Subject: Robot for moving patients between bed, wheelchair and toilet

Hello,

We run the equipment workshop of a group of rehabilitation hospitals. Our carers hurt their backs moving people who can sit but not stand. We want a battery-driven transfer robot that takes a person chest-first, as a carer would on his back, lifts him off the seat, drives him across the room and sets him down. We would put 20 a year into service.

It must carry a 90 kg person. People slump, so either side of whatever holds him under the arms must take his whole weight alone. We will also proof-load each machine with 1.5 times the rated load, centred. He must not hang by his armpits for the whole trip, and he must not fall backwards if he faints.

Seats are 420 to 530 mm high. We need at least 300 mm of lift, done within 20 seconds. Our doors are 850 mm clear, ramps are 1:12 and sills 10 mm high. It should drive at 0.7 m/s or more with the person aboard. One charge should last an eight-hour shift with 20 transfers. Keep the machine under 180 kg, because a carer must be able to push it out of the way.

Hands, feet and clothing will be close to it, so keep gaps that open and close to ISO 13854. There must be a stop button within reach of the person and another for the carer. If the power or the electronics fail in the middle of a lift, we must still be able to let the person down. Surfaces he touches must wipe clean.

Our workshop has ordinary hand tools and will do the servicing. We can spend about €30,000 on each machine, with tooling spread over the first year's build. How and where the pieces are made is up to you.

Regards,
Equipment workshop

---

**Where the rider hangs**

The rider weighs 883 N. I place his weight 200 mm beyond the hinge that carries the chest holder. That hinge has to reach over his knees, rise at least 300 mm and let him lean forward as he leaves the seat.

A lifting column is the obvious layout. With the rider 1.1 m out, though, it carries 883 × 1.1 = 970 N m through its slides. Rollers 200 mm apart would each see 4.9 kN, and the column would still need a second slide for reach. I choose two links, 550 and 515 mm long, with a third hinge at the chest. With the shoulder at mid-range, the elbow alone moves the chest hinge from 916 to 1,425 mm above the floor.

The worst shoulder case has the lower link down and the upper one level. The rider is then 382 + 515 + 200 = 1,097 mm out and asks 969 N m. The links' own weight brings that to about 1,260 N m. The elbow needs 883 × 0.715 = 631 N m, or about 765 with its links. The chest hinge needs 883 × 0.2 = 177, or about 190.

**Moving the hinges**

A gearmotor on the shoulder would turn at 0.83 rpm. From a 3,000 rpm motor that means 3,600:1 at 1,260 N m, a reducer the price does not allow. Bought electric cylinders use the length of the arm instead. The shoulder's gives 5 kN; its lever is 0.287 m at the shortest, which makes 1,400 N m. The elbow's gives 6 kN on at least 0.177 m, or 1,060 N m, and the chest's 3 kN on 0.087 m, or 260 N m.

I want ball screws in these three. A self-locking screw holds without a brake, but it also holds the rider in the air when the power fails. With a ball screw I can release the brake and he sinks. The elbow sees about 4.1 kN, which is 4,100 × 0.005 / 2π / 9 = 0.36 N m at the brake, against 0.64 for a brake that matches its motor.

The two large cylinders have 56 mm barrels. They sit 33 mm either side of the middle, so both fit between arm plates 132 mm apart.

**Arms and hinges at twenty a year**

Each arm is a ladder of two 10 mm plates in 6061, laser-cut, with the hub seats bored afterwards. Steel would add about 5 kg to the lower pair alone (0.052 m² × 10 mm × 5,150 kg/m³ × 2), and more above, where the motors must lift it.

The arms hang in forks whose width varies, above all in the welded chassis. A plain clamped pin would pull such a fork together. So each hub enters with 12 mm to spare a side. A flanged collar goes in through one plate and a sliding cap through the other, and the nut clamps collar, inner rings, spacer tube and cap whatever the fork measures.

The chest holder turns on two toothed sector plates. The cylinder pushes them like a crank, and the teeth only drive an absolute encoder. At 180 to 30 teeth, 57° of tilt turns the encoder 342°, so one turn is enough and it never loses its place.

**Holding the person**

A padded horn under each arm also forms the handle. Its core is a bent S355 tube, 28 × 4, with foam moulded round it. The foot runs on below the tube as a gusset. At the gusset's toe the whole rider on one tip gives 883 × 0.282 = 249 N m; over 1,594 mm³ that is 156 MPa, against a yield of 355.

Each horn bears on a load cell, so the controller knows how the weight is shared. The whole rider on one tip loads the cell with 883 × 0.425 = 375 N m. An aluminium cell of this size is rated for 300, so I specify steel, which bends about a third as far, for 500 N m. The outline can stay: the cell's two beams, 27 × 6 mm and 70 mm apart, take 375 / 0.07 = 5.4 kN each, or 33 MPa.

The same load puts an estimated 250 MPa into the inside corner of the chest plate. 6061 typically yields at 276 MPa, so the plate is 7075-T6, which yields at 503, or 503 / 250 = 2.0 times the stress. It is cut by water jet and its paint cures cold, because heat would soften it.

Two jointed arms and a strap with a cam buckle close round his back, and the buckle bites harder as he leans on it.

Once he is up, a saddle swings in under him and a pedal carries his feet. The saddle needs 883 × 0.32 = 283 N m; its 4 kN actuator gives 345. Saddle, pedal and outriggers use cheap self-locking actuators, since they hold still most of the time.

**Keeping it upright**

Three wheels always stand on the floor: two hub motors near the rider and a castor under the nose. At carrying height the rider is 123 mm behind the driving axle and tips with 109 N m. Two lead batteries, 20.4 kg, lie 552 mm ahead of it and give back 110 N m. Lithium would cost more, and I would have to replace the lost weight.

At full reach he is 292 mm behind the axle, or 258 N m. So two beams slide out 120 mm and put anti-tip castors at x = 1,174 mm or beyond, which leaves at most 48 mm of overhang. The controller lifts only with them out. They run 20 mm above the floor and touch it only if the machine begins to tip. On a 1:12 ramp, with the beams drawn in, their worst swivel position needs 160 / 12 = 13.3 mm. At 14 mm the driving wheels would keep their grip by only 0.7 mm, which sinking tyres could use up; at 20 mm they keep it by 6.7. The caps over the castors end 64 mm above the floor, so that the wheels swivel freely under them.

At full reach the machine tips by 20 / 244 = 0.082 rad before the castors catch it. The rider, 1 m up, is then 48 + 82 = 130 mm beyond them and pulls with 883 × 0.13 = 115 N m. The batteries alone, 780 mm on the other side, hold against him with 200 × 0.78 = 156 N m, and the frame adds to that. The jolt as the castors land is to be tested.

**Frame, skin and wiring**

The chassis is welded S235, mostly 40 × 40 × 4 tube with laser-cut plates. Pivot holes are finished after welding, so that pairs line up. Injection moulds for shells over a metre long cannot be paid off by 20 machines. The shells are therefore ABS formed over simple tools and routed, and the small intricate covers are printed in PA12.

Either stop button opens a two-channel safety relay, two contactors drop and the brakes fall in. A rescue unit with its own reserve releases one cylinder brake at a time, frees the wheels or runs the saddle down. The loom climbs inside the arm covers with a slack loop at each hinge.

Assembly starts with the coated chassis, then wheels, outriggers, pedal, electrics and saddle. The arms are built on the bench and hung in turn, the chest holder follows, and the base shells and knee pads go on last. For service, shells come off by M4 screws, the base shells once the knee blocks are off, and the batteries lift 170 mm and leave sideways. The hinge bearings sit too tight for ordinary hand tools, so a hand-screwed puller, not drawn yet, is to come with the first machine. Its claws are to reach between a bearing's rings, and its sleeves to press the new one in.

**Check against the brief**

- 90 kg: met by all hinge drives at their shortest levers.
- Whole weight on one side: the horn holds, and so does the load cell, which sees 375 N m and is specified to bear 500 off centre. I estimate 250 MPa in the chest plate's inside corner, against a typical yield of 503. To be tested.
- 1.5 times load, centred: to be tested. The elbow brake would see about 0.51 of its 0.64 N m, and the chest's about 0.27 of its 0.32. Neither cell nor chest plate is meant for 1.5 times the load on one horn tip.
- Lift: met. The elbow gives 300 mm in 34° of travel, or 7 s at 5°/s. The controller allows the arm fully raised only without a rider. Seat heights: to be tested with people of different builds. Bed, wheelchair and toilet: to be tried with the hospitals' own, as the outrigger caps stand 474 mm apart and 198 mm high.
- Not hanging by the armpits: saddle and pedal take his weight once he is up; to be tested for comfort.
- Not falling backwards: the jointed arms and strap are there for it; to be tested with a limp load.
- Servicing: met for covers, batteries and cylinders, which come off with hand tools. The hinge bearings wait for the puller.
- Door: met, about 755 mm wide.
- Speed: met, 0.80 m/s. Ramp: (163 + 90) × 9.81 × 0.083 × 0.085 / 2 = 8.8 N m a wheel, against 12 rated, so the drive is strong enough. The drawn-in castors clear the ramp by 6.7 mm. Ramps and sills are to be tested. From a standstill, a wheel bearing about 1,000 N needs 1,000 × 0.04 = 40 N m to climb a square 10 mm sill, against a peak of 25. That takes stronger hub motors, or wedges at the sills.
- Shift: 20 transfers, each with 24 s of lifting and lowering at 26 A and 60 s of driving at 21 A, take 10.5 Ah. Of the 33, 24.7 can be used before the controller refuses new lifts. The listed electronics take 25.5 × 8 / 24 = 8.5 Ah more; the draw of contactor coils and idle drives is to be worked out. To be tested.
- Mass: not shown yet; the budget is 163 kg against 180, to be weighed. To push the machine with its power off, a carer must hold the rescue button, which frees the wheels; the effort is to be tried.
- ISO 13854: missed in at least one place. The gear mesh is boxed in, but the sector teeth beyond the guard are bare. The other moving gaps are to be measured on the first machine. The toe board keeps 56 mm from the wall, where 50 is asked.
- Stops and lowering without power: provided, to be tried on every machine.
- Wipe-clean: met by skinned foam and coated neoprene, but missed by the strap. It is woven and bridges the gap between the arms at his back, so it must become coated webbing.
- €30,000: not costed; parts, tooling and labour are to be priced before release. Bought cylinders, lead batteries, laser-cut plates and formed shells serve it.

Three changes hold up the release, and the model that follows doesn't have them yet: the coated strap, the answer to the sills, and a gear guard that extends over the teeth's whole swing. The guard's room beside cylinder 3 is to be worked out.

Two other jobs are still open: the bearing puller, and a fixture that holds the welded chassis while the shoulder seats are bored.

design.py (build123d, millimetres) builds the pieces and their assembly, and ends with product, the parts list, where each made piece names the folder of its shop programs. Part 1 of 5:

FILE: design.py
import math
from functools import cache

from build123d import *


def polar(origin, length, angle):
    """The point at a length and an angle from the origin."""
    return origin[0] + length * math.cos(math.radians(angle)), origin[1] + length * math.sin(math.radians(angle))


def local(origin, angle, along, across):
    """A point given along and across a line that leaves the origin at an angle."""
    return polar(polar(origin, along, angle), across, angle + 90)


def about(origin, points):
    return [(p[0] - origin[0], p[1] - origin[1], *p[2:]) for p in points]


# ---- Axes, as (x, z); x runs from the nose to the rider
ARM1, ARM1_RISE = 550, 66
ARM2, ARM2_RISE = 515, -11
CHEST_LEAN = -6
SHOULDER_RANGE, ELBOW_RANGE, CHEST_RANGE = [-20, 20], [-10, 50], [0, 57]
J1 = (125, 598)
J2 = polar(J1, ARM1, ARM1_RISE)
J3 = polar(J2, ARM2, ARM2_RISE)
SADDLE_AT, SADDLE_RISE = (685, 672), -62

# ---- Skin. Flanks: half-widths at stations along x, one row for each height.
# Rims: (x, z, length of the corner's blend, inward lean over the shell's depth).
WALL, SEAM = 3, 0.5
BASE_STATIONS = (130, 230, 350, 500, 650, 800, 950, 1050, 1160)
BASE_FLANK = [  # z, x of the nose, half-width at the nose's corner, half-widths
    (20, 62, 80, (114, 156, 212, 288, 352, 368, 368, 360, 345)),
    (70, 58, 82, (118, 162, 220, 296, 357, 374, 374, 366, 350)),
    (130, 48, 86, (124, 174, 236, 310, 364, 378, 378, 370, 354)),
    (195, 48, 90, (138, 196, 258, 324, 368, 378, 378, 370, 354)),
    (222, 48, 92, (140, 198, 260, 324, 368, 378, 376, 368, 352)),
    (238, 26, 96, (140, 197, 258, 321, 364, 372, 369, 360, 345)),
    (275, 23, 98, (138, 192, 246, 298, 328, 332, 328, 320, 305)),
    (350, 16, 100, (134, 168, 208, 228, 232, 232, 230, 226, 220)),
    (425, 10, 100, (134, 138, 156, 166, 164, 160, 160, 160, 160)),
    (452, 9, 102, (134, 138, 139, 140, 140, 138, 138, 138, 138)),
    (480, 8, 104, (135, 138, 139, 139, 137, 133, 133, 133, 133)),
    (560, 8, 112, (136, 138, 139, 138, 133, 126, 126, 126, 126)),
    (630, 11, 118, (134, 136, 136, 132, 116, 104, 104, 104, 104)),
    (700, 20, 116, (130, 130, 128, 116, 92, 80, 80, 80, 80)),
    (770, 34, 110, (124, 124, 120, 100, 72, 60, 60, 60, 60))]
BASE_DEPTH, BASE_EDGE = 410, 15
BASE_RIM = [(-60, -60, 20, 0), (1086, -60, 40, 14), (1086, 150, 0, 14), (1084, 215, 0, 14), (1046, 276, 0, 18), (990, 294, 0, 24), (880, 334, 0, 40), (738, 404, 26, 36),
            (732, 600, 0, 30), (732, 690, 0, 14), (704, 724, 0, 14), (664, 724, 0, 14), (634, 692, 0, 14), (608, 626, 24, 30),
            (330, 627, 0, 36), (215, 626, 0, 26), (90, 650, 0, 14), (-60, 684, 30, 14)]
SKIRT = [(-20, 78, 0), (84, 78, 6), (128, 122, 40), (225, 89, 60), (283, 88, 30), (385, 142, 220), (575, 128, 260), (682, 64, 40),
         (828, 72, 10), (842, 150, 70), (895, 192, 70), (1120, 186, 0)]
FOOTWELL = [(1125, 319, 0), (1060, 319, 12), (1022, 238, 30), (950, 238, 170), (772, 130, 20), (772, -25, 0), (1125, -25, 0)]  # x, half-width
# The deck's hard edge stays 25 from arm 1 at its lowest (ISO 13854, for a finger); a rubber apron on each half closes the deck up to the arm's heel
SOCKET_END, SOCKET_HALF = 292, 122
SOCKET = [(33, -25, 0), (38, 68, 30), (79, 109, 60), (118, SOCKET_HALF, 100), (SOCKET_END, SOCKET_HALF, 14), (SOCKET_END, -25, 0)]  # its lip follows the foot of arm 1, too close for a finger
APRON_REACH, APRON_LAP, APRON_W, APRON_T = 63, 24, 120, 3
DECK_SLOT = (370, 598)  # both ends stay 25 from cylinder 1 over its whole swing
DISC = 125  # openings in the upright walls are the paths of a disc cutter of this size
SADDLE_SLOT = [(700, 757), (754, 724), (770, 680), (771, 605)]  # its lower edge stays 25 from the lowered strut
SADDLE_SLOT_HALF = 27
LEAF = [(-293, -11, 22), (-268, 75, 120), (-185, 124, 250), (-73, 161, 8), (120, 25, 750), (319, -49, 600), (468, -56, 2), (245, -89, 1800), (-19, -89, 850)]
LEAF_AT, LEAF_SPLAY, LEAF_LEAN = (400, 240, 300), 17, 24
LEAF_BOND, LEAF_BLANK = 0.1, (100, 870, 200, 468)

ARM1_STATIONS = (-125, -85, -45, 0, 50, 100, 150)  # across the arm, from the front
ARM1_FLANK = [  # along the arm from J1, half-widths
    *((along, (22, 88, 117, 117, 117, 116, 112)) for along in (-130, -30, 15)), (45, (22, 59, 110, 117, 117, 116, 112)),
    (140, (26, 82, 111, 117, 117, 116, 112)), (250, (30, 78, 108, 117, 117, 116, 112)), (360, (34, 76, 106, 116, 117, 116, 112)),
    (440, (38, 74, 102, 115, 117, 116, 112)), (472, (42, 74, 100, 114, 116, 115, 111)), (486, (48, 76, 86, 85, 85, 85, 85)),
    (505, (54, 79, 86, 86, 86, 86, 86)), (570, (56, 80, 86, 86, 86, 86, 86)), (650, (56, 80, 86, 86, 86, 86, 86))]
HEEL_R, KNUCKLE_R = 104, 78
# The foot is round about J1 wherever it passes the socket's lip. Its front leans in, so that its corners swing clear of the nose's wall
ARM1_FOOT = [(-87, 50, 0, 10), (-113, 0, 0, 14), (-90, -50, 0, 14)]
ARM1_DEPTH, ARM1_EDGE = 130, 20
ARM1_RIM = [*ARM1_FOOT, *((*polar((0, 0), HEEL_R, a), 0, 4) for a in range(240, 391, 30)), (72, 90, 0, 4), (78, 180, 0, 4), (102, 300, 0, 4), (118, 410, 0, 4), (104, 480, 0, 4),
            *((*polar((0, ARM1), KNUCKLE_R, a), 0, 4) for a in range(0, 181, 30)), (-84, 450, 0, 4), (-90, 300, 0, 4), (-94, 180, 0, 4), (-94, 105, 0, 4)]
ARM1_HEM, HEM_SLANT = -7, 10
ARM1_MOUTH = [(112, 120), (118, 178), (142, 296), (156, 410), (141, 492), (116, 546)]  # the cylinders and the loom leave here
ARM1_MOUTH_HALF = 67
# What arm 2 hides of each arm 1 shell is a knuckle of its own, which stays on the elbow; the rest comes off sideways by its two screws
NOTCH_R, NOTCH_FLARE, KNUCKLE_SCREW_PITCH, KNUCKLE_FLOOR = 57, 12, 84, 3

ARM2_STATIONS = (260, 350, 450, 530, 580, 620, 680, 700, 722, 750, 830, 930)
ARM2_FLANK = [  # the grips pass the swell with 25 to spare for the rider's fingers (ISO 13854)
    (810, (104, 104, 104, 104, 104, 104, 104, 104, 102, 102, 102, 102)),
    (870, (112, 112, 112, 113, 116, 116, 116, 115, 110, 110, 110, 110)),
    (915, (115, 115, 115, 122, 134, 134, 134, 118, 112, 113, 113, 113)),
    (937, (115, 115, 116, 128, 140, 140, 140, 124, 113, 114, 114, 114)),
    (965, (115, 115, 117, 129, 140, 140, 140, 130, 114, 114, 114, 114)),
    (1050, (114, 116, 118, 130, 140, 140, 140, 137, 118, 114, 114, 114)),
    (1130, (114, 116, 118, 130, 140, 140, 140, 139, 122, 112, 112, 112)),
    (1220, (98, 100, 104, 118, 132, 132, 132, 132, 114, 100, 100, 100))]
ARM2_DEPTH, ARM2_EDGE = 165, 14
CHEEK_R, TAIL_R = 60, 54
ARM2_RIM = [*((*polar(J2, CHEEK_R, a), 0, 5) for a in (110, 145, 180, 215, 250)), (385, 1046, 0, 5), (445, 1024, 0, 5), (530, 940, 0, 5), (596, 848, 0, 5), (630, 836, 0, 5), (660, 850, 0, 5),
            (684, 935, 16, 5), (785, 990, 14, 5), *((*polar(J3, TAIL_R, a), 0, 5) for a in (225, 270, 315, 0, 45, 85)), (790, 1078, 0, 5), (738, 1112, 0, 5),
            (712, 1158, 12, 5), (575, 1184, 25, 5), (490, 1164, 0, 5), (400, 1168, 0, 5)]
ARM2_MOUTH = [(20, 116), (-60, 100), (-110, 40), (-110, -40), (-60, -100), *about(J2, [(425, 990), (500, 912), (562, 826), (612, 800)])]
ARM2_TAIL = about(J2, [(635, 798), (688, 826), (714, 906), (795, 946), *(polar(J3, 91, a) for a in (255, 290, 325, 0, 40, 80))])
ARM2_MOUTH_HALF, ARM2_TAIL_HALF = 89, 45

# ---- Shell fixings: a flanged cup, bonded into the shell from inside with gap-filling methacrylate, takes a recessed M4 screw and its washer.
# Both float in the cup, and are drawn up to 0.4 N m only. The frame's threads are drilled after welding, in a jig that matches the shell's
CUP_D, CUP_BORE, CUP_FLOOR, CUP_FLANGE, CUP_FLOAT = 11.9, 9.5, 4, 18, 1.25
CUP_WASHER = (4.3, 9, 0.8)
CUPS = {"Screw cup": (0, 15, 4.1), "Slanted cup": (24, 17, 4.8), "Steep cup": (41, 25, 6.8)}  # slant of the mouth, length, length of the spigot

# ---- Chassis
TUBE, TUBE_WALL, TUBE_CORNER = 40, 4, 1.5  # the corner radius is in walls
RAIL_Z = 200
RAIL_TOP, RAIL_LOW = RAIL_Z + TUBE / 2, RAIL_Z - TUBE / 2
NOSE_X, MID_X, REAR_X = J1[0], 540, 660
NOSE_HALF, REAR_HALF = 105, 305
RAIL_START, RAIL_SPLAY = 83, 22
BAY = (NOSE_X + TUBE / 2, REAR_X - TUBE / 2)
BAY_LENGTH, BAY_MIDDLE = BAY[1] - BAY[0], sum(BAY) / 2
FRONT_POST_Y, FRONT_POST_TOP = 68, 530
REAR_POST_Y, REAR_POST_TOP = 84, 580
TOP_RAIL_Y, TOP_RAIL_Z, TOP_RAIL_W, LIGHT_WALL = 78, 505, 20, 2
BRACE_D, BRACE_FALL, POST_BRACE_RUN, DIAGONAL_RUN = 22, 35, 140, 245  # the batteries lift out ahead of the diagonals
SIDE_PLATE_T, LUG_T, STRIP_T = 8, 6, 4
EDGE_BREAK = 0.3  # on the cut edges that a hand can reach
JIG_HOLE, SIDE_PLATE_JIG, SHELF_JIG = 8, [(720, 190), (995, 225)], [(945, -150), (945, 150)]  # side plates and guide shelf are screwed down by these to be chamfered
FENDER_RESTS, FENDER_REST_W = [(995, 261), (830, 279), (670, 274)], 40  # ears of the side plate that carry the fender on rubber
SIDE_PLATE = [(635, 225, 4), (635, 150, 20), (738, 100, 20), (742, 22, 22), (812, 24, 16), (850, 46, 20), (1005, 46, 20), (1025, 105, 20), (1025, 182, 8), (720, 225, 40)]
SHOULDER_CHEEK = [(110, 440, 4), (140, 440, 4), (140, 535, 20), (157, 572, 20), (157, 630, 31), (93, 630, 31), (91, 579, 14), (55, 576, 9), (55, 555, 9), (110, 530, 14)]
SADDLE_CHEEK = [(646, 500, 4), (678, 500, 4), (694, 580, 40), (708, 640, 20), (708, 694, 22), (664, 694, 22), (630, 585, 20), (646, 540, 20)]
LIFT_LUG = [(525, RAIL_TOP, 0), (675, RAIL_TOP, 0), (675, 236, 6), (598, 331, 20), (570, 331, 20), (525, 236, 6)]
SHELL_STRIP = [(250, 495, 4), (562, 495, 8), (568, 473, 8), (610, 473, 8), (610, 555, 8), (568, 555, 8), (560, 520, 10), (376, 520, 10), (370, 597, 8), (240, 597, 8), (240, 570, 8)]
REAMER_WAY = 34  # a notch in each strip lets drill and reamer through to the tail lugs
NOSE_STRIP = [(130, 300, 4), (130, 356, 4), (54, 356, 8), (54, 330, 8), (72, 280, 8), (72, 150, 8), (94, 150, 8), (94, 300, 8)]
STRIP_SCREWS, NOSE_SCREWS = [(250, 587), (340, 584), (600, 545)], [(64, 345), (83, 160)]
CHEEK_SCREW, TAB_SCREW, ARCH_SCREW = (65, 566), (627, 359), (818, 157)
TAB_LENGTH, TAB_SEAT, TAB_SEAT_D = 50, 8, 12  # the seat of the long pillar is spot-faced after welding

# ---- Wheels
WHEEL_AT, WHEEL_R, WHEEL_W, WHEEL_GAP = (930, 85), 85, 55, 9
AXLE_D, AXLE_FLATS, POST_THREAD = 16, 13, 25
CASTOR = dict(radius=37.5, width=24, trail=28, height=100, stem=12)
FOOT_CASTOR = dict(radius=25, width=18, trail=18, height=75, stem=10)
FOOT_LIFT = 20  # drawn in, the anti-tip castors clear a 1:12 ramp and a 10 mm sill, so that the driving wheels keep their grip

# ---- Outriggers and pedal
BEAM_Y, BEAM_Z, BEAM_X, OUTRIGGER_STROKE = 275, 144, (506, 1100), 120
SLEEVE, SLEEVE_X = 60, (834, 1018)
LINER_LENGTH, LINER_FLANGE, LINER_SCREW = 22, 4, 11
LINER_FIT, LINER_PLAY = 0.8, (0.8, 1.6)  # in the sleeve; round the beam, upright and sideways. Both are precision tube to EN 10305-5, the sleeve with its seam scarfed
END_SHIM = 1.6  # washers between crossbar and beams, packed to suit the welded frame
FOOT_X, CAP_SCREWS = 1072, (1058, 1088)
CROSSBAR_X, CROSSBAR_W, END_PITCH = 535, 20, 38
CAP = [(1036, 68, 3), (1085, 68, 8), (1098, 64, 6), (1110, 68, 5), (1110, 82, 8), (1132, 118, 60), (1132, 180, 10), (1116, 198, 8), (1036, 198, 3)]
CAP_W = 76
PEDAL_X, PEDAL_HALF, PEDAL_Z, PEDAL_T, TREAD_T, PEDAL_STROKE = (708, 1008), 222, 92, 6, 3, 120
GUIDE_Y, GUIDE_H, GUIDE_SCREWS, CARRIAGE_X, CARRIAGE_PITCH = 200, 28, range(-120, 121, 60), (862, 962), 26  # size 15 profile rail, ISO 12090-1
RAIL_THREAD, CARRIAGE_THREAD, CARRIAGE_LENGTH = 8, 5, 61
SHELF_X, SHELF_NOTCH = (832, 995), (895, 178)  # one shelf carries all four carriages and ties the side plates; its notch clears the pedal's fork
SOLE_X, SOLE_Y, SOLE_LENGTH = 872, 165, 240  # the feet stand apart, either side of the lowered saddle
# The toe board travels with the pedal and keeps the feet off its front edge; drawn in, it stays 56 from the footwell's wall (ISO 13854: 50 for toes)
TOE_X, TOE_H, TOE_T, TOE_FLANGE = 741, 130, 3, 31
TOE_SCREWS = [(TOE_X - 21, y) for y in (-150, 0, 150)]
LOW_DRIVE_Y, LOW_DRIVE_Z = 60, 72
OUTRIGGER_TAIL, PEDAL_TAIL, PEDAL_EYE = 310, 478, 703
FOOTWELL_HALF, FOOTWELL_LOW, FOOTWELL_T, FOOTWELL_SCREW_Y = 230, 104, 1.5, 150
FOOTWELL_FRONT = [(215, 338), (135, 392)]  # half-width, z
FOOTWELL_SIDE = [(700, 338), (790, 338), (900, 298), (1010, 268), (1010, FOOTWELL_LOW)]

# ---- Batteries and electrics
BATTERY, BATTERY_X = (130, 195, 165), (313, 443)
PAN_X, PAN_Z, PAN_T, PAN_HALF, PAN_LIPS, PAN_BEND = (239, 517), 104, 3, 135, (196, 560), 4
PAN_BOLT_X = (214, MID_X + 4)
STRAP_W, STRAP_T, STRAP_SCREW_X, STRAP_HALF = 25, 2, 156, 166  # it runs midway between the posts, 25 from each
STRAP_ROOM, BATTERY_PAD = (3, 4), (240, STRAP_W, 6)  # beside and over the cases, which vary by 1.5; a foam pad presses them down
TRAY_T = 4
TRAY = [(232, 102, 5), (632, 102, 5), (632, 322, 10), (500, 298, 40), (350, 238, 40), (232, 178, 10)]
TRAY_SCREWS_X, TRAY_HOLE, TRAY_HOLE_D = (242, 492), (491, 150), 26
FRONT_TRAY, FRONT_TRAY_SCREWS = [(112, 40, 5), (150, 40, 5), (150, 136, 5), (168, 150, 5), (207, 150, 5)], [(NOSE_X, y) for y in (-25, 25)]  # x, half-width
BATTERY_LIFT = 170  # each battery is lifted so far from the front of the pan and drawn out to the far side; no unit or cable but its own leads stands in that way
UNITS = {  # size, middle of each
    "Servo drive": ((34, 96, 76), *((x, -166) for x in (372, 414, 456))), "Contactor": ((36, 50, 56), *((x, -150) for x in (274, 324))),
    "Rescue unit": ((42, 80, 50), (497, -160)), "Wheel drive": ((97, 140, 31), (570, -195)), "Host computer": ((120, 88, 45), (568, 162)), "Acquisition card": ((90, 44, 24), (575, 260)),
    "Motion controller": ((64, 50, 38), (173, 0)), "Fuse block": ((24, 64, 32), (163, -86)), "Battery guard": ((30, 44, 42), (192, -76)), "Safety relay": ((23, 80, 100), (172, 94))}
UNIT_EAR, UNIT_FOOT = 12, 2.5
RELAY_BOARD, RELAY_X, RELAY_Y, BOARD_T, BOARD_RISE, BOARD_INSET = (46, 92), (360, 409, 458), 158, 1.6, 8, 4
RELAY_PLUGS = {"supply": (0, -38), "motor": (0, -25), "control": (0, 40)}
# The switch panel stands on the chassis, behind a window of the far base shell, which so carries no wire
PANEL, PANEL_WINDOW, PANEL_T, PANEL_PILLAR = (353, 587, 470, 592, 10), (372, 570, 484, 584, 12), 3, 30
PANEL_SCREWS = [(362, 534), (362, 580), (578, 479), (578, 546)]
PANEL_ROWS = {558: {"Breaker": 398, "Rescue switch": 465, "Stop button": 545}, 505: {"Charge socket": 425, "Rescue button": 465, "Battery gauge": 505, "Reset button": 545}}  # z, x
SWITCHES = {name: (x, z) for z, row in PANEL_ROWS.items() for name, x in row.items()}
RIDER_STOP = local((0, 0), ARM2_RISE, 180, 20)  # on the far flank of arm 2, 300 from the grip and outside its sweep
BREAKER_D, BREAKER_LENGTH = 36, 40

# ---- Saddle, as (along, across) the strut
STRUT, STRUT_SIZE, STRUT_OFFSET = (-12, 380), (40, 30), 31
SADDLE_HUB_D, SADDLE_HUB_HALF, SADDLE_PIN_D, BUSH_D, BUSH_FLANGE = 32, 55, 16, 20, 2.5
SADDLE_CRANK, SADDLE_CRANK_ANGLE, SADDLE_DRIVE_Y, SADDLE_RANGE = 130, -138, 38.5, 60
SADDLE_TAIL, TIE_X = (292, 585), 280
SEAT_AT, SEAT_PAN_T = 320, 4
SEAT_PLAN = [(-118, 24), (-55, 28), (0, 44), (50, 64), (105, 72), (122, 36)]  # along, half-width: as narrow as a bicycle's, to pass between the calves
SEAT_STATIONS, SEAT_HEIGHTS = (-140, -90, -30, 30, 80, 140), [(-100, (30, 30, 34, 44, 56, 66)), (-45, (40, 38, 32, 30, 42, 62)), (0, (54, 50, 36, 26, 36, 58))]
PIVOT_CAP_D, PIVOT_CAP_PINS = 36, 12

# ---- Knee baffles and deck collar
KNEE_X, KNEE_Z, KNEE_W, KNEE_BLOCK_T = 736, 465, 100, 14
KNEE_BLOCK, KNEE_PAD, KNEE_PAD_T = (-45, 135), (-45, 105), 32  # below and above the lower sensor
KNEE_NECK, KNEE_NECK_W = (72, 108), 76  # the block narrows at its top, where the saddle's strut passes 25 from it
KNEE_SENSOR_D, KNEE_SENSOR_LENGTH, KNEE_SCREW_PITCH = 30, 36, 16
KNEE_SENSORS = (0, 98)  # each block stands on two sensors, which keep it from turning and share the knee's thrust
COLLAR_Y, COLLAR_Z, COLLAR_SCREWS = (-69, 3), (604, 648), (465, 565)
COLLAR_STEP = (398, 621)  # ahead of this x the collar ends level with the deck, so that cylinder 1 closes on no rim

# ---- Arms, as (along, across) from their hinges
PLATE_T, ARM1_INNER, ARM2_INNER = 10, 66, 88
ARM1_OUTER, ARM2_OUTER = ARM1_INNER + PLATE_T, ARM2_INNER + PLATE_T
HUB_D, HUB_SPIGOT, HUB_PCD, HUB_SCREWS = 88, 60, 74, 6
BEARINGS = {"6205": (25, 33.6, 52, 15), "6204": (20, 28.6, 47, 14)}  # bore, over the inner ring, outside, width
HUB_TUBE_PLAY, HUB_TUBE_NECK = 1, 3
# Each hub enters its fork with 12 to spare on either side. A flanged collar then goes in through the near plate and is screwed to it, and a cap slides in through the far one.
# Pin and nut clamp collar, inner rings, tube and cap together, whatever the width of the fork
COLLAR_WALL, COLLAR_PLAY, FLANGE_D, FLANGE_T, FLANGE_PITCH = 3.5, 0.05, 56, 4, 44
HUB_CAP_PROUD, HUB_CAP_END, HUB_CAP_HOLE = 2, 4, 17
SEAT_PRESS = 0.02  # N7 seats for the outer rings
PIN_D, PIN_THREAD, PIN_HEAD, EYE_W, EYE_PLAY = 20, 16, 4, 24, 0.5
EYE_HALF = EYE_W / 2 + EYE_PLAY
RUNG_D, RUNG_THREAD = 25, 24
ARM1_PLATE = [(-48, 48, 46), (-48, -48, 46), (150, -60, 100), (465, -94, 24), (505, -48, 30), (ARM1 + 48, -48, 46), (ARM1 + 48, 48, 46)]
ARM1_WINDOWS = [[(135, 24, 10), (135, -30, 10), (230, -42, 10), (230, 24, 10)], [(252, 24, 10), (252, -44, 10), (345, -50, 10), (345, 24, 10)]]
ARM1_RUNGS, ARM1_SCREWS = [(385, 22), (460, 22)], [(160, -48), (370, -63)]
ARM2_PLATE = [(-36, 36, 34), (-36, -34, 34), (55, -32, 40), (112, -47, 40), (208, -106, 40), (290, -188, 22), (338, -182, 22), (350, -86, 30), (445, -13, 30),
              (505, -33, 30), (ARM2 + 33, -30, 28), (ARM2 + 33, 34, 30), (372, 56, 40), (328, 112, 10), (228, 112, 20), (120, 62, 60)]
ARM2_WINDOWS = [[(160, 42, 12), (160, -34, 12), (272, -78, 12), (272, 72, 12), (228, 72, 12)], [(300, 66, 10), (300, -58, 10), (400, 14, 10)]]
ARM2_RUNG, ARM2_SCREWS = (217, -86), [(122, -34), (276, -142)]

# ---- Electric cylinders: closed length, stroke, end of the barrel, barrel, end of the motor, rod, eye bore and eye width
CYLINDER_Y = 33
CYLINDERS = {"1": (574, 250, 540, 56, 205, 28, PIN_D, EYE_W), "2": (482, 280, 452, 56, 205, 28, PIN_D, EYE_W), "3": (354, 110, 290, 48, 170, 22, PIN_D, EYE_W),
             "saddle": (294, 130, 262, 38, 150, 20, 10, 16), "pedal": (225, PEDAL_STROKE, 195, 34, 125, 18, 10, 16), "outrigger": (225, OUTRIGGER_STROKE, 195, 34, 125, 18, 10, 16)}
CLEVIS_D, CLEVIS_HALF = 10, 8.5
TAIL1, EYE1_ON_ARM = (586, 310), (455, -68)
TAIL2_ON_ARM, EYE2_ON_ARM = (66, 8), (322, -152)
TAIL3_ON_ARM, EYE3_ON_SECTOR = (112, 16), polar((0, 0), 110, 231)
CLOTH = 1
GAITER = [(402, 620, 0), (604, 620, 0), (590, 686, 20), (535, 712, 50), (503, 780, 0), (455, 874, 80), (424, 990, 0), (335, 990, 0), (412, 745, 100), (424, 690, 60)]
SHROUD = [(66, -42, 0), (356, -57, 60), (398, -44, 30), (516, -58, 0), (516, 38, 0), (398, 35, 30), (341, 65, 0), (241, 104, 30), (66, 104, 0)]
GAITER_ENDS, SHROUD_ENDS = (654, 955), (102, 492)

# ---- Key panel, as (along, across) arm 2
KEYS_AT, KEY_PANEL, KEY_PITCH, KEY, KEY_COUNT = (284, 129), (104, 128), (21, 24), (14, 16), 4
KEY_FLOOR, KEY_BOARD_Z, KEY_TRAY_H, KEY_LID_T, KEY_LEG_PITCH = 2, 6.5, 14.5, 2, 56
KEY_BOARD, KEY_SHELF, KEY_SHELF_V = (94, 118), (80, 12), 102

# ---- Chest holder, as (toward the rider, up) from J3
MODULE, SECTOR_TEETH, PINION_TEETH, BACKLASH = 2, 180, 30, 0.15
SECTOR_T, SECTOR_INNER, ENCODER_ANGLE = 12, 26, 210
ENCODER_ON_ARM = polar((ARM2, 0), MODULE * (SECTOR_TEETH + PINION_TEETH) / 2, ENCODER_ANGLE)
ENCODER_D, ENCODER_LENGTH, ENCODER_PITCH = 36, 40, 24
# A black guard fills the mouth of the arm 2 shells round the mesh. It boxes the pinion in, and both sectors enter it by close slots (ISO 13857)
GUARD, GUARD_BRIDGE, GUARD_PLAY = (-19, 46, -37, 37), 10, 1.5  # about the pinion, as (toward J3, up); only the part beyond the bridge's edge spans the arm
GUARD_RELIEF, GUARD_SCREWS = [(-20, 54), (60, -36), (60, 54)], [(-12, v) for v in (-26, 26)]  # room for cylinder 3
CHEST_X, CHEST_T = 62, 8
CHEST_FACE = CHEST_X + CHEST_T
SECTOR = [(CHEST_X, 50, 0), (-60, 50, 40), (-120, 62, 30), (-165, 135, 0), (-220, 0, 0), (-200, -200, 0), (CHEST_X, -200, 0)]
SECTOR_SCREWS = (32, -60, -140)
CHEST_PLATE = [(128, 152, 40), (140, -28, 30), (214, -28, 6), (214, -196, 6), (150, -196, 10), (135, -222, 16)]  # half-width, up
HORN_Y, HORN_TUBE, HORN_WALL = 185, 28, 4  # the core is a seamless tube under the foam
HORN_START, HORN_HEADING = (-103, 238), -100
HORN_PATH = [(42, 68, 100), (92, 33, 250), (135, 22, 300), (45, 0, 0)]  # straight, bend, radius
HORN = [(-13, 15, 15, 14), (-7, 21, 21, 20), (10, 21, 20, 20), (45, 19, 19, 19), (85, 19, 19, 19), (125, 20, 23, 21), (165, 21, 27, 24), (215, 25, 27, 26), (270, 32, 32, 27), (330, 38, 39, 28),
        (400, 41, 42, 28), (470, 42, 42, 28), (540, 42, 41, 27), (600, 39, 41, 27), (655, 36, 39, 26), (690, 36, 30, 25), (712, 34, 16, 22), (719, 27, 4, 14)]  # along the core: above, below, half-width
HORN_GUSSET_X = 160  # inside the foam the foot runs on under the core as a gusset, welded on both sides and round its toe
HORN_GUSSET = [(50, -5, 15), (100, -18, 100), (HORN_GUSSET_X, -12, 3)]
HORN_FOOT, HORN_FOOT_T = [(-24, 60, 0), (-24, 0, 20), (0, -60, 20), (0, -111, 6), (26, -111, 6), (50, -45, 20), *HORN_GUSSET, (HORN_GUSSET_X, 60, 0)], 8
HORN_SLOT = [*HORN_FOOT[1:-1], (HORN_GUSSET_X, 4), (50, 20), (10, 44), (-24, 64)]
# The load cell is a double beam: one end is screwed to the chest plate, and the horn's foot bears only on the other, which stands proud.
# Two dowels take the horn's moment, and two screws keep the foot on them
CELL, CELL_AT, CELL_PITCH, CELL_DOWEL_PITCH = (62, 30, 76), (31, -70), 24, 58
CELL_END, CELL_PROUD, CELL_WINDOW, HORN_DOWEL, CORE_PLUG = 22, 1.5, (18, 64), (8, 20), 10
DOWEL_SEAT = 7.98  # reamed under size: the foot alone holds the m6 dowels, which slide into the cell
HOUSING = [(100, -169, 0), (100, -41, 0), (13, 5, 60), (-38, 43, 7), (-36, -212, 10), (16, -229, 12)]
HOUSING_Y, HOUSING_DRUM, HOUSING_SCREWS = (121, 216), (68, 30), [(134, -52), (134, -184), (204, -88)]
BOLSTER, BOLSTER_Z = [(0, 44), (45, 58), (85, 64), (125, 56), (155, 32), (180, 6)], (20, 160)  # up, thickness
PAD_HALF, PAD_Z, PAD_T = 138, (-220, 18), 30
AIR_CELL, AIR_CELLS = (10, 220, 52), 4
SENSOR_BOARD, SENSOR_BOARD_AT = (46, 76), (168, -151)
AIR_SENSORS, SENSOR_PLUGS = [(8, 14 - 13 * k) for k in range(AIR_CELLS)], {"loom": (-17, 6), "near": (-17, 24), "far": (0, 32)}
BAND_Y, BAND_Z, BAND_ROOT, BAND_PITCH, BAND_TURNS, BAND_STOP = 188, -146, 30, 85, (0, 2, 12, 39, 68), 30
BAND_H, BAND_R = 96, 17
# One length of wipe-clean stretch tube, sewn shut at its tip, covers each arm without a break. This sock is drawn link by link, so that it follows the knuckles
SOCK_T, SOCK_START, PAD_ROUND = 2, 6, 6
PAD_DRAFT = 3  # on the flanks and ends of the pads, where the halves of their moulds shut on each other
LINK_T, LINK_H, TONGUE, LINK_GAP, LINK_HOLE, ROOT_PITCH = 22, 40, 12, 1.6, 6.1, 24
LINK_HORN = (LINK_T * math.cos(math.radians(BAND_STOP)) - TONGUE) / 2 / math.sin(math.radians(BAND_STOP))
LINK_HORN_R, KNUCKLE_POCKET = 1.5, [(-9, 13), (-1, 13), (-1, 27), (24, 27)]  # the pad's pocket is no more than the next link sweeps
TIP_SHORT = 16  # the far tip has no fork
# A webbing strap runs from the near tip round the far arm into a cam buckle, whose teeth bite harder the more the rider leans back. Its lever faces away from him.
# Pulling the strap's tail draws the near arm over the far one like a belt, from 320 to 200 of room behind the air cells
WEBBING, WEBBING_T, WEBBING_LAP, WEBBING_TAIL = 38, 1.5, 57, 40
STRAP_LINKS = {-1: 4, 1: 2}  # in each arm, the place of the link that carries the anchor or the buckle
STRAP_BLOCK, STRAP_HOLES = (36, 14, 10), [(BAND_PITCH / 2 + k * 10, 0) for k in (-1, 1)]
ANCHOR_X, ANCHOR_SLOT, ANCHOR_T = (24, 88), (74, 80), 3
BUCKLE_X, BUCKLE_FLOOR, CAM_AT, CAM_PIN, CAM_OPEN = (25, 84), 4, (70, 15), 4, 20


# ---- Helpers for sketches, stock and places
LOW = (Align.CENTER, Align.CENTER, Align.MIN)
HIGH = (Align.CENTER, Align.CENTER, Align.MAX)
SIDES = (-1, 1)  # near side, far side


def outline(corners):
    """A face through corners (x, y, radius)."""
    points, bends = [Vector(c[0], c[1]) for c in corners], []
    for before, here, after, corner in zip(points[-1:] + points, points, points[1:] + points[:1], corners):
        radius = corner[2] if len(corner) > 2 else 0
        a, b = (before - here).normalized(), (after - here).normalized()
        half = math.acos(a.dot(b)) / 2
        reach = radius / math.tan(half)
        bends.append([here + a * reach, here + (a + b).normalized() * (radius / math.sin(half) - radius), here + b * reach] if radius else [here])
    edges = []
    for bend, following in zip(bends, bends[1:] + bends[:1]):
        edges += [Edge.make_three_point_arc(*bend)] if len(bend) > 1 else []
        edges.append(Edge.make_line(bend[-1], following[0]))
    face = Face(Wire(edges))
    return face if face.normal_at().Z > 0 else -face


def side(place, y=0, turn=0):
    """A frame at (x, z) whose XY is the side view and whose Z points to the near side."""
    return Pos(place[0], y, place[1]) * Rot(90, 0, 0) * Rot(0, 0, turn)


def out(frame, place, half, s):
    """On side s of a side-view frame, half from the middle, with Z pointing outward."""
    return frame * Pos(place[0], place[1], -s * half) * Rot(90 + 90 * s, 0, 0)


def pair(frame, inner, thickness):
    """Places of two like plates, inner from the middle of a side-view frame."""
    return [frame * Pos(0, 0, inner), frame * Pos(0, 0, -inner - thickness)]


def ring(diameter, count, start=0):
    return [polar((0, 0), diameter / 2, start + 360 * k / count) for k in range(count)]


def across(corners, half):
    """A side-view outline carried across the robot, half to each side."""
    return Solid.extrude(side((0, 0), half) * outline(corners), (0, -2 * half, 0))


def upright(corners, low, high):
    """A plan outline of (x, half-width) on the near side, carried from low to high."""
    return Solid.extrude(Pos(0, 0, low) * outline([(x, -w, r) for x, w, r in corners]), (0, 0, high - low))


def plate(corners, thickness, holes=(), windows=(), origin=(0, 0)):
    """A flat plate; holes are (diameter, places)."""
    with BuildPart() as part:
        with BuildSketch():
            add(outline(about(origin, corners)))
            for window in windows:
                add(outline(about(origin, window)), mode=Mode.SUBTRACT)
            for diameter, places in holes:
                with Locations(*about(origin, places)):
                    Circle(diameter / 2, mode=Mode.SUBTRACT)
        extrude(amount=thickness)
    return part.part


def oblong(x0, x1, y0, y1, radius):
    return [(x0, y0, radius), (x1, y0, radius), (x1, y1, radius), (x0, y1, radius)]


def bore(diameter, start, way, depth):
    return Solid.make_cylinder(diameter / 2, depth, Plane(start, z_dir=way))


def tube(length, size=(TUBE, TUBE), wall=TUBE_WALL, mitres=(0, 0), holes=()):
    """Box tube (width, height) or round tube (diameter) along X about its middle, mitred in plan."""
    with BuildPart() as part:
        with BuildSketch(Plane.YZ):
            if isinstance(size, tuple):
                RectangleRounded(*size, TUBE_CORNER * wall)
                RectangleRounded(size[0] - 2 * wall, size[1] - 2 * wall, (TUBE_CORNER - 1) * wall, mode=Mode.SUBTRACT)
            else:
                Circle(size / 2)
                Circle(size / 2 - wall, mode=Mode.SUBTRACT)
        extrude(amount=length / 2 + TUBE, both=True)
        for end, mitre in zip(SIDES, mitres):
            split(bisect_by=Plane((end * length / 2, 0, 0), z_dir=polar((0, 0), -end, -mitre)))
        for hole in holes:
            add(bore(*hole), mode=Mode.SUBTRACT)
    return part.part


def turned(profile):
    """A piece turned about Z from (radius, z) corners."""
    with BuildPart() as part:
        with BuildSketch(Plane.XZ):
            add(outline(profile))
        revolve(axis=Axis.Z)
    return part.part


def sleeve(inside, outside, length, edge=0.5):
    a, b = inside / 2, outside / 2
    return turned([(a, 0), (b - edge, 0), (b, edge), (b, length - edge), (b - edge, length), (a, length)])


def gear(teeth):
    """The outline of an involute spur gear, with a tooth on +X."""
    pitch = MODULE * teeth / 2
    base, root, tip = pitch * math.cos(math.radians(20)), pitch - 1.25 * MODULE, pitch + MODULE
    involute = lambda r: math.tan(a := math.acos(min(base / r, 1))) - a
    half = lambda r: math.degrees((math.pi * MODULE / 2 - BACKLASH) / (2 * pitch) + involute(pitch) - involute(r))
    edges = []
    for k in range(teeth):
        at = lambda r, way, step=0: polar((0, 0), r, 360 * (k + step) / teeth + way * half(r))
        edges += [Edge.make_three_point_arc(at(root, -1), at(pitch, -1), at(tip, -1)), Edge.make_line(at(tip, -1), at(tip, 1)),
                  Edge.make_three_point_arc(at(tip, 1), at(pitch, 1), at(root, 1)), Edge.make_line(at(root, 1), at(root, -1, 1))]
    return Face(Wire(edges))


def far_side(piece, plane=Plane.XZ):
    with BuildPart() as part:
        add(piece.mirror(plane))
    return part.part


def aimed(tail, eye, y):
    """The frame of a cylinder, at its tail and pointing to its eye."""
    return side(tail, y, math.degrees(math.atan2(eye[1] - tail[1], eye[0] - tail[0])))


def rail_y(x):
    """Half-width of the chassis at the middle of its side rails."""
    return RAIL_START + (x - BAY[0]) * math.tan(math.radians(RAIL_SPLAY))


BASE, ARM_1, ARM_2, CHEST = side((0, 0)), side(J1, 0, ARM1_RISE), side(J2, 0, ARM2_RISE), side(J3, 0, CHEST_LEAN)


# ---- Helpers for the skin
def blended(net, count):
    """Evenly spaced samples of the cubic B-spline over a list of control tuples; it starts and ends on the end ones."""
    net = [[2 * a - b for a, b in zip(*net[:2])], *net, [2 * b - a for a, b in zip(*net[-2:])]]
    out = []
    for i in range(count):
        s = i * (len(net) - 3) / (count - 1)
        k = min(int(s), len(net) - 4)
        t = s - k
        weights = ((1 - t) ** 3 / 6, (3 * t ** 3 - 6 * t * t + 4) / 6, (-3 * t ** 3 + 3 * t * t + 3 * t + 1) / 6, t ** 3 / 6)
        out.append([sum(w * v for w, v in zip(weights, column)) for column in zip(*net[k:k + 4])])
    return out


def flank(rows, inset):
    """The solid behind a smooth flank, lofted through rows of (z, [(x, half-width), ...]), its face moved in by inset."""
    across = 3 * len(rows[0][1]) - 2
    levels = blended([[z, *(v for p in blended(points, across) for v in p)] for z, points in rows], 3 * len(rows) - 2)
    grid = [[Vector(x, -w, row[0]) for x, w in zip(row[1::2], row[2::2])] for row in levels]
    middle = grid[len(grid) // 2]
    knots = [sum((b - a).length for a, b in zip(middle[:k], middle[1:k + 1])) for k in range(across)]
    sections = []
    for j, row in enumerate(grid):
        points = []
        for i, p in enumerate(row):
            normal = (row[min(i + 1, across - 1)] - row[max(i - 1, 0)]).cross(grid[min(j + 1, len(grid) - 1)][i] - grid[max(j - 1, 0)][i]).normalized()
            points.append(p - Vector(normal.X, normal.Y, 0) * (inset / (1 - normal.Z ** 2)))
        back = [points[-1], Vector(points[-1].X, 80, p.Z), Vector(points[0].X, 80, p.Z), points[0]]
        sections.append(Wire([Edge.make_spline(points, parameters=knots), *(Edge.make_line(a, b) for a, b in zip(back, back[1:]))]))
    return Solid.make_loft(sections)


def rim(corners, depth, inset):
    """The drafted solid inside a closed flowing outline, from the middle plane out to depth."""
    net = []
    for before, here, after in zip(corners[-1:] + corners[:-1], corners, corners[1:] + corners[:1]):
        toward = lambda other: [h + (o - h) * here[2] / math.dist(here[:2], other[:2]) for h, o in zip(here, other)]
        net += [toward(before), here, toward(after)] if here[2] else [here]
    ring = blended(net[-2:] + net + net[:3], 3 * (len(net) + 4) + 1)[6:-7]
    line = [Vector(p[0], 0, p[1]) for p in ring]
    steps = [b - a for a, b in zip(line, line[1:] + line[:1])]
    knots = [sum(s.length for s in steps[:k]) for k in range(len(steps) + 1)]
    inward = [(a.normalized() * b.length + b.normalized() * a.length).normalized().cross(Vector(0, 1, 0)) for a, b in zip(steps[-1:] + steps, steps)]
    ends = [[p + n * (inset + q[3] * -y / depth) + Vector(0, y, 0) for p, n, q in zip(line, inward, ring)] for y in (8 + inset, -depth)]
    return Solid.make_loft([Wire([Edge.make_spline(points, periodic=True, parameters=knots)]) for points in ends], ruled=True)


def pillow(rows, corners, depth, edge, inset):
    """Half of a shell's body: its flank within its rim, blended where the two meet."""
    block = (flank(rows, inset) & rim(corners, depth, inset)).solid()
    crown = min(block.faces(), key=lambda f: f.center(CenterOf.MASS).Y + 1000 * (f.geom_type == GeomType.PLANE))
    flats = [e for f in block.faces().filter_by(GeomType.PLANE) for e in f.edges()]
    return block.fillet(edge - inset, [e for e in crown.edges() if e not in flats])


BASE_ROWS = [(z, [(nose - 3, -40), (nose, 0), (nose + 4, 55), (nose + 32, corner), *zip(BASE_STATIONS, widths)]) for z, nose, corner, widths in BASE_FLANK]
ARM1_FRAME = Pos(J1[0], 0, J1[1]) * Rot(0, 90 - ARM1_RISE - HEM_SLANT, 0)
ARM2_FRAME = Pos(J2[0], 0, J2[1])


def on_hem(places):
    """Places on arm 1's shell as it stands on its hem."""
    return [local((0, 0), -HEM_SLANT, *p) for p in places]


@cache
def base_body(inset):
    return pillow(BASE_ROWS, BASE_RIM, BASE_DEPTH, BASE_EDGE, inset)


@cache
def arm1_body(inset):
    return pillow([(s, list(zip(ARM1_STATIONS, w))) for s, w in ARM1_FLANK], ARM1_RIM, ARM1_DEPTH, ARM1_EDGE, inset).rotate(Axis.Y, HEM_SLANT)


@cache
def arm2_body(inset):
    return pillow([(z, list(zip(ARM2_STATIONS, w))) for z, w in ARM2_FLANK], ARM2_RIM, ARM2_DEPTH, ARM2_EDGE, inset).translate((-J2[0], 0, -J2[1]))


def spot(body, place):
    """Where a line across the robot at (x, z) meets the outside of a body, and the normal there."""
    return min(body.shell().find_intersection_points(Axis((place[0], 0, place[1]), (0, -1, 0))), key=lambda hit: hit[0].Y)


# ---- Shells
BASE_CUPS = [*STRIP_SCREWS, ARCH_SCREW, CHEEK_SCREW, *NOSE_SCREWS, TAB_SCREW]
ARM1_CUPS = on_hem([(-v, u) for u, v in ARM1_SCREWS])
ARM2_CUPS = [local((0, 0), ARM2_RISE, *p) for p in ARM2_SCREWS]
CUP_HOLE, SPACER_HOLE, KNEE_HOLE, PANEL_HOLE = 12, 36, KNEE_SENSOR_D + 4, 22.5
KEY_SLOT = [local((0, 0), ARM2_RISE, KEYS_AT[0] + u, KEYS_AT[1] + 38) for u in (-2, 2)]
KEY_SLOT_HALF = 9
RIDER_STOP_HOLE = PANEL_HOLE + 0.5  # the flank slants here


def hollowed(outer, inner):
    """The wall between two bodies that end on the same planes."""
    flats = [b.faces().filter_by(GeomType.PLANE) for b in (outer, inner)]
    rims = [f for flat in flats[0] for f in flat.cut(max(flats[1], key=lambda other: other.normal_at().dot(flat.normal_at()))).faces()]
    return Solid(Shell([f for b, flat in zip((outer, inner), flats) for f in b.faces() if f not in flat] + rims)).fix()


def half_shell(body, cuts):
    """The near half of a formed shell, trimmed at the middle seam and by its cuts."""
    with BuildPart() as part:
        add(hollowed(*(body(inset).split(Plane.XZ.offset(SEAM)) for inset in (0, WALL))))
        for cut in cuts:
            add(cut, mode=Mode.SUBTRACT)
    return part.part


def through(diameter, places):
    return [bore(diameter, (x, 0, z), (0, -1, 0), BASE_DEPTH) for x, z in places]


def slotted(path, half):
    """What a disc leaves open along a side-view path, half to each side of the middle."""
    with BuildPart() as part:
        with BuildSketch(Plane.XZ):
            for a, b in zip(path, path[1:]):
                SlotCenterPoint((Vector(a) + Vector(b)) / 2, b, DISC)
        extrude(amount=half, both=True)
    return part.part


def deck_slot(half):
    return [(DECK_SLOT[0] - 4, -25, 0), (DECK_SLOT[0] - 4, half + 1, 11), (DECK_SLOT[1] + 4, half + 1, 11), (DECK_SLOT[1] + 4, -25, 0)]


@cache
def base_shell():
    return half_shell(base_body, [across([*SKIRT, (1120, -100), (-20, -100)], BASE_DEPTH), upright(FOOTWELL, 0, 450), upright(SOCKET, 605, 700), slotted(SADDLE_SLOT, SADDLE_SLOT_HALF),
                                  [bore(KNEE_HOLE, (REAR_X, -REAR_POST_Y, KNEE_Z + z), (1, 0, 0), 100) for z in KNEE_SENSORS], through(CUP_HOLE, BASE_CUPS)])


def make_near_base_shell():
    with BuildPart() as part:
        add(base_shell())
        add(upright(deck_slot(-COLLAR_Y[0]), 605, 700), mode=Mode.SUBTRACT)
    return part.part


def make_far_base_shell():
    with BuildPart() as part:
        add(base_shell())
        add(upright(deck_slot(COLLAR_Y[1]), 605, 700), mode=Mode.SUBTRACT)
        add(across(oblong(*PANEL_WINDOW), BASE_DEPTH), mode=Mode.SUBTRACT)
    return far_side(part.part)


def make_deck_apron():
    return plate(oblong(-APRON_REACH, APRON_LAP, -APRON_W / 2, APRON_W / 2, 3), APRON_T)


def leaf_frame(s):
    return Pos(LEAF_AT[0], s * LEAF_AT[1], LEAF_AT[2]) * Rot(0, 0, s * LEAF_SPLAY) * Rot(s * LEAF_LEAN, 0, 0)


@cache
def make_near_leaf():
    blank = flank(BASE_ROWS, -LEAF_BOND) & across(oblong(*LEAF_BLANK, 0), BASE_DEPTH)
    with BuildPart() as part:
        thicken(leaf_frame(-1).inverse() * blank.faces().filter_by(GeomType.PLANE, reverse=True)[0], WALL)
        add(across(LEAF, BASE_DEPTH), mode=Mode.INTERSECT)
    return part.part


def make_far_leaf():
    return far_side(make_near_leaf())


def elbow_notch(radius):
    """A flaring notch round the elbow that opens toward arm 2, in the frame of the arm 1 shells."""
    tip = (-radius / math.sin(math.radians(NOTCH_FLARE)), 0)
    return ARM1_FRAME.inverse() * ARM2_FRAME * across([(*tip, radius), *(polar(tip, 2 * KNUCKLE_R - tip[0], s * NOTCH_FLARE) for s in SIDES)], ARM1_DEPTH)


@cache
def arm_1_skin():
    return half_shell(arm1_body, [across(oblong(-140, 140, -150, ARM1_HEM, 0), ARM1_DEPTH), slotted(on_hem(ARM1_MOUTH), ARM1_MOUTH_HALF), through(CUP_HOLE, ARM1_CUPS)])


@cache
def make_near_arm_1_shell():
    with BuildPart() as part:
        add(arm_1_skin())
        add(elbow_notch(NOTCH_R), mode=Mode.SUBTRACT)
    return part.part

@cache
def make_near_knuckle():
    with BuildPart() as part:
        add(ARM2_FRAME.inverse() * ARM1_FRAME * (arm_1_skin() & elbow_notch(NOTCH_R - SEAM)))
        add(through(SPACER_HOLE, [(0, 0)]), mode=Mode.SUBTRACT)
        for x, z in ring(KNUCKLE_SCREW_PITCH, 2, ARM1_RISE + 90):
            add(bore(13, (x, -ARM1_OUTER, z), (0, -1, 0), 7.5))
            add([bore(8.5, (x, -ARM1_OUTER - KNUCKLE_FLOOR, z), (0, -1, 0), 20), *through(4.5, [(x, z)])], mode=Mode.SUBTRACT)
    return part.part


def make_far_knuckle():
    return far_side(make_near_knuckle())


def make_far_arm_1_shell():
    return far_side(make_near_arm_1_shell())


@cache
def make_near_arm_2_shell():
    return half_shell(arm2_body, [slotted(ARM2_MOUTH, ARM2_MOUTH_HALF), slotted(ARM2_TAIL, ARM2_TAIL_HALF), slotted(KEY_SLOT, KEY_SLOT_HALF), through(CUP_HOLE, ARM2_CUPS)])


def make_far_arm_2_shell():
    with BuildPart() as part:
        add(make_near_arm_2_shell())
        add(through(RIDER_STOP_HOLE, [RIDER_STOP]), mode=Mode.SUBTRACT)
    return far_side(part.part)


def make_cup(kind):
    slant, length, spigot = CUPS[kind]
    hole, room, top = 2 + CUP_FLOAT, CUP_WASHER[1] / 2 + CUP_FLOAT, length + CUP_D
    with BuildPart() as part:
        Cylinder(CUP_FLANGE / 2, top, align=LOW)
        split(bisect_by=Plane(Pos(0, 0, length - spigot) * Rot(0, slant, 0)), keep=Keep.BOTTOM)
        Cylinder(CUP_D / 2, top, align=LOW)
        split(bisect_by=Plane(Pos(0, 0, length) * Rot(0, slant, 0)), keep=Keep.BOTTOM)
        add(turned([(0, 0), (hole, 0), (hole, CUP_FLOOR), (room, CUP_FLOOR), (room, CUP_FLOOR + 1.5), (CUP_BORE / 2, CUP_FLOOR + 3), (CUP_BORE / 2, top), (0, top)]), mode=Mode.SUBTRACT)
    return part.part


def make_screw_cup():
    return make_cup("Screw cup")


def make_slanted_cup():
    return make_cup("Slanted cup")


def make_steep_cup():
    return make_cup("Steep cup")


def make_pivot_cap():
    r = PIVOT_CAP_D / 2
    with BuildPart() as part:
        add(turned([(0, 0), (r, 0), (r, 2.5), (r - 1.5, 4), (r - 5, 4), (r - 6, 3), (0, 3)]))
        add([bore(3.5, (x, y, 1.2), (0, 0, 1), 3) for x, y in ring(PIVOT_CAP_PINS, 2, 90)], mode=Mode.SUBTRACT)
    return part.part


def make_deck_collar():
    length, width, height = DECK_SLOT[1] - DECK_SLOT[0] + 6, COLLAR_Y[1] - COLLAR_Y[0], COLLAR_Z[1] - COLLAR_Z[0]
    drop, foot = COLLAR_Z[0] - TOP_RAIL_Z - TUBE / 2, -TOP_RAIL_Y - sum(COLLAR_Y) / 2
    with BuildPart() as part:
        with BuildSketch():
            RectangleRounded(length, width, 10)
            RectangleRounded(length - 6, width - 6, 7, mode=Mode.SUBTRACT)
        extrude(amount=height)
        with Locations((COLLAR_STEP[0] - sum(DECK_SLOT) / 2, 0, COLLAR_STEP[1] - COLLAR_Z[0])):
            Box(length, width, height, align=(Align.MAX, Align.CENTER, Align.MIN), mode=Mode.SUBTRACT)
        with Locations((0, -width / 2 + 1.5, 0)):  # leg and foot
            Box(length - 40, 3, drop, align=HIGH)
        with Locations((0, foot + 1, -drop)):
            Box(length - 40, 20, 4, align=LOW)
        add([bore(4.5, (x - sum(DECK_SLOT) / 2, foot, -drop), (0, 0, 1), 4) for x in COLLAR_SCREWS], mode=Mode.SUBTRACT)
    return part.part


def folded(line, thickness, radius):
    """The section of a sheet bent along a line of points; the metal lies to the left of it."""
    points = [Vector(*p) for p in line]
    ways = [(b - a).normalized() for a, b in zip(points, points[1:])]
    right, left = [], []
    for p, a, b in zip(points, ways[:1] + ways, ways + ways[-1:]):
        turn, q = a.cross(b).Z, p + Vector(0, 0, 1).cross(a + b) * (thickness / (1 + a.dot(b)))
        right.append((p.X, p.Y, (radius + thickness * (turn > 0)) * (turn != 0)))
        left.append((q.X, q.Y, (radius + thickness * (turn < 0)) * (turn != 0)))
    return outline(right + left[::-1])


def cut_edges(sheet):
    """The edges round the two faces of a bent sheet."""
    faces, edges = sheet.faces(), []
    for largest in faces.sort_by(SortBy.AREA)[-2:]:
        skin = [largest]
        for face in skin:
            skin += [f for e in face.edges() for f in faces if f not in skin and e in f.edges() and f.normal_at(e @ 0.5).dot(face.normal_at(e @ 0.5)) > 0.99]
        round_skin = [e for face in skin for e in face.edges()]
        edges += [e for e in round_skin if round_skin.count(e) == 1]
    return edges


FOOTWELL_X = REAR_X + TUBE / 2
FOOTWELL_BEND = 2


def make_footwell_cover():
    length, shoulder = FOOTWELL_SIDE[-1][0] - FOOTWELL_X, FOOTWELL_SIDE[0][1]
    with BuildPart() as part:
        with BuildSketch(Plane.XY.offset(FOOTWELL_LOW)):
            add(folded([(length, FOOTWELL_HALF), (0, FOOTWELL_HALF), (0, -FOOTWELL_HALF), (length, -FOOTWELL_HALF)], FOOTWELL_T, FOOTWELL_BEND))
        extrude(amount=shoulder - FOOTWELL_LOW)
        with BuildSketch(Plane.YZ):
            add(outline(FOOTWELL_FRONT + [(-y, z) for y, z in FOOTWELL_FRONT[::-1]]))
        extrude(amount=FOOTWELL_T)
        add(across(about((FOOTWELL_X, 0), [*FOOTWELL_SIDE[1:-1], (FOOTWELL_SIDE[-1][0], shoulder)]), BASE_DEPTH), mode=Mode.SUBTRACT)
        chamfer(cut_edges(part.part), EDGE_BREAK)
        add([bore(4.5, (0, s * FOOTWELL_SCREW_Y, RAIL_Z), (1, 0, 0), FOOTWELL_T) for s in SIDES], mode=Mode.SUBTRACT)
    return part.part


# ---- Chassis
def along_rail(x):
    return (x - BAY_MIDDLE) / math.cos(math.radians(RAIL_SPLAY))


def down(diameter, x, y=0):
    return diameter, (x, y, TUBE), (0, 0, -1), 2 * TUBE


PAN_BOLTS = [(PAN_BOLT_X[0], rail_y(PAN_BOLT_X[0])), (PAN_BOLT_X[1], 88)]


def make_nose_beam():
    return tube(2 * NOSE_HALF, holes=[(4, (y, 0, 0), (0, 0, 1), TUBE) for _, y in FRONT_TRAY_SCREWS])


def make_side_rail():
    return tube(2 * along_rail(BAY[1]), mitres=(RAIL_SPLAY, RAIL_SPLAY), holes=[down(6.6, along_rail(PAN_BOLT_X[0])), *(down(4, along_rail(x)) for x in TRAY_SCREWS_X)])


def make_middle_beam():
    half = rail_y(MID_X) - TUBE / 2 / math.cos(math.radians(RAIL_SPLAY))
    strap = (4, (0, MID_X - PAN_ORIGIN[0] - STRAP_SCREW_X, 0), (0, 0, 1), TUBE)
    return tube(2 * half, mitres=(RAIL_SPLAY, -RAIL_SPLAY), holes=[strap, *(down(6.6, s * PAN_BOLTS[1][1], MID_X - PAN_BOLT_X[1]) for s in SIDES)])


def make_rear_beam():
    return tube(2 * REAR_HALF, holes=[(4, (s * FOOTWELL_SCREW_Y, 0, 0), (0, -1, 0), TUBE) for s in SIDES])


VENT = (3.5, (0, 0, 0), (0, 0, -1), TUBE)


def make_front_post():
    return tube(FRONT_POST_TOP - RAIL_TOP)


def make_rear_post():
    return tube(REAR_POST_TOP - RAIL_TOP, holes=[down(9, KNEE_Z + z - (REAR_POST_TOP + RAIL_TOP) / 2) for z in KNEE_SENSORS])


def make_head_tube():
    return tube(2 * FRONT_POST_Y - TUBE, holes=[VENT])


def make_tie_tube():
    return tube(2 * TOP_RAIL_Y - TOP_RAIL_W, holes=[VENT])


def make_top_rail():
    return tube(BAY_LENGTH, (TOP_RAIL_W, TUBE), LIGHT_WALL, holes=[down(4.5, x - BAY_MIDDLE) for x in COLLAR_SCREWS])


def brace(run, mitres):
    return tube(run / math.cos(math.radians(BRACE_FALL)), BRACE_D, LIGHT_WALL, mitres, [VENT])


def make_diagonal():
    return brace(DIAGONAL_RUN, (90 - BRACE_FALL, -BRACE_FALL))


def make_post_brace():
    return brace(POST_BRACE_RUN, (-BRACE_FALL, 90 - BRACE_FALL))
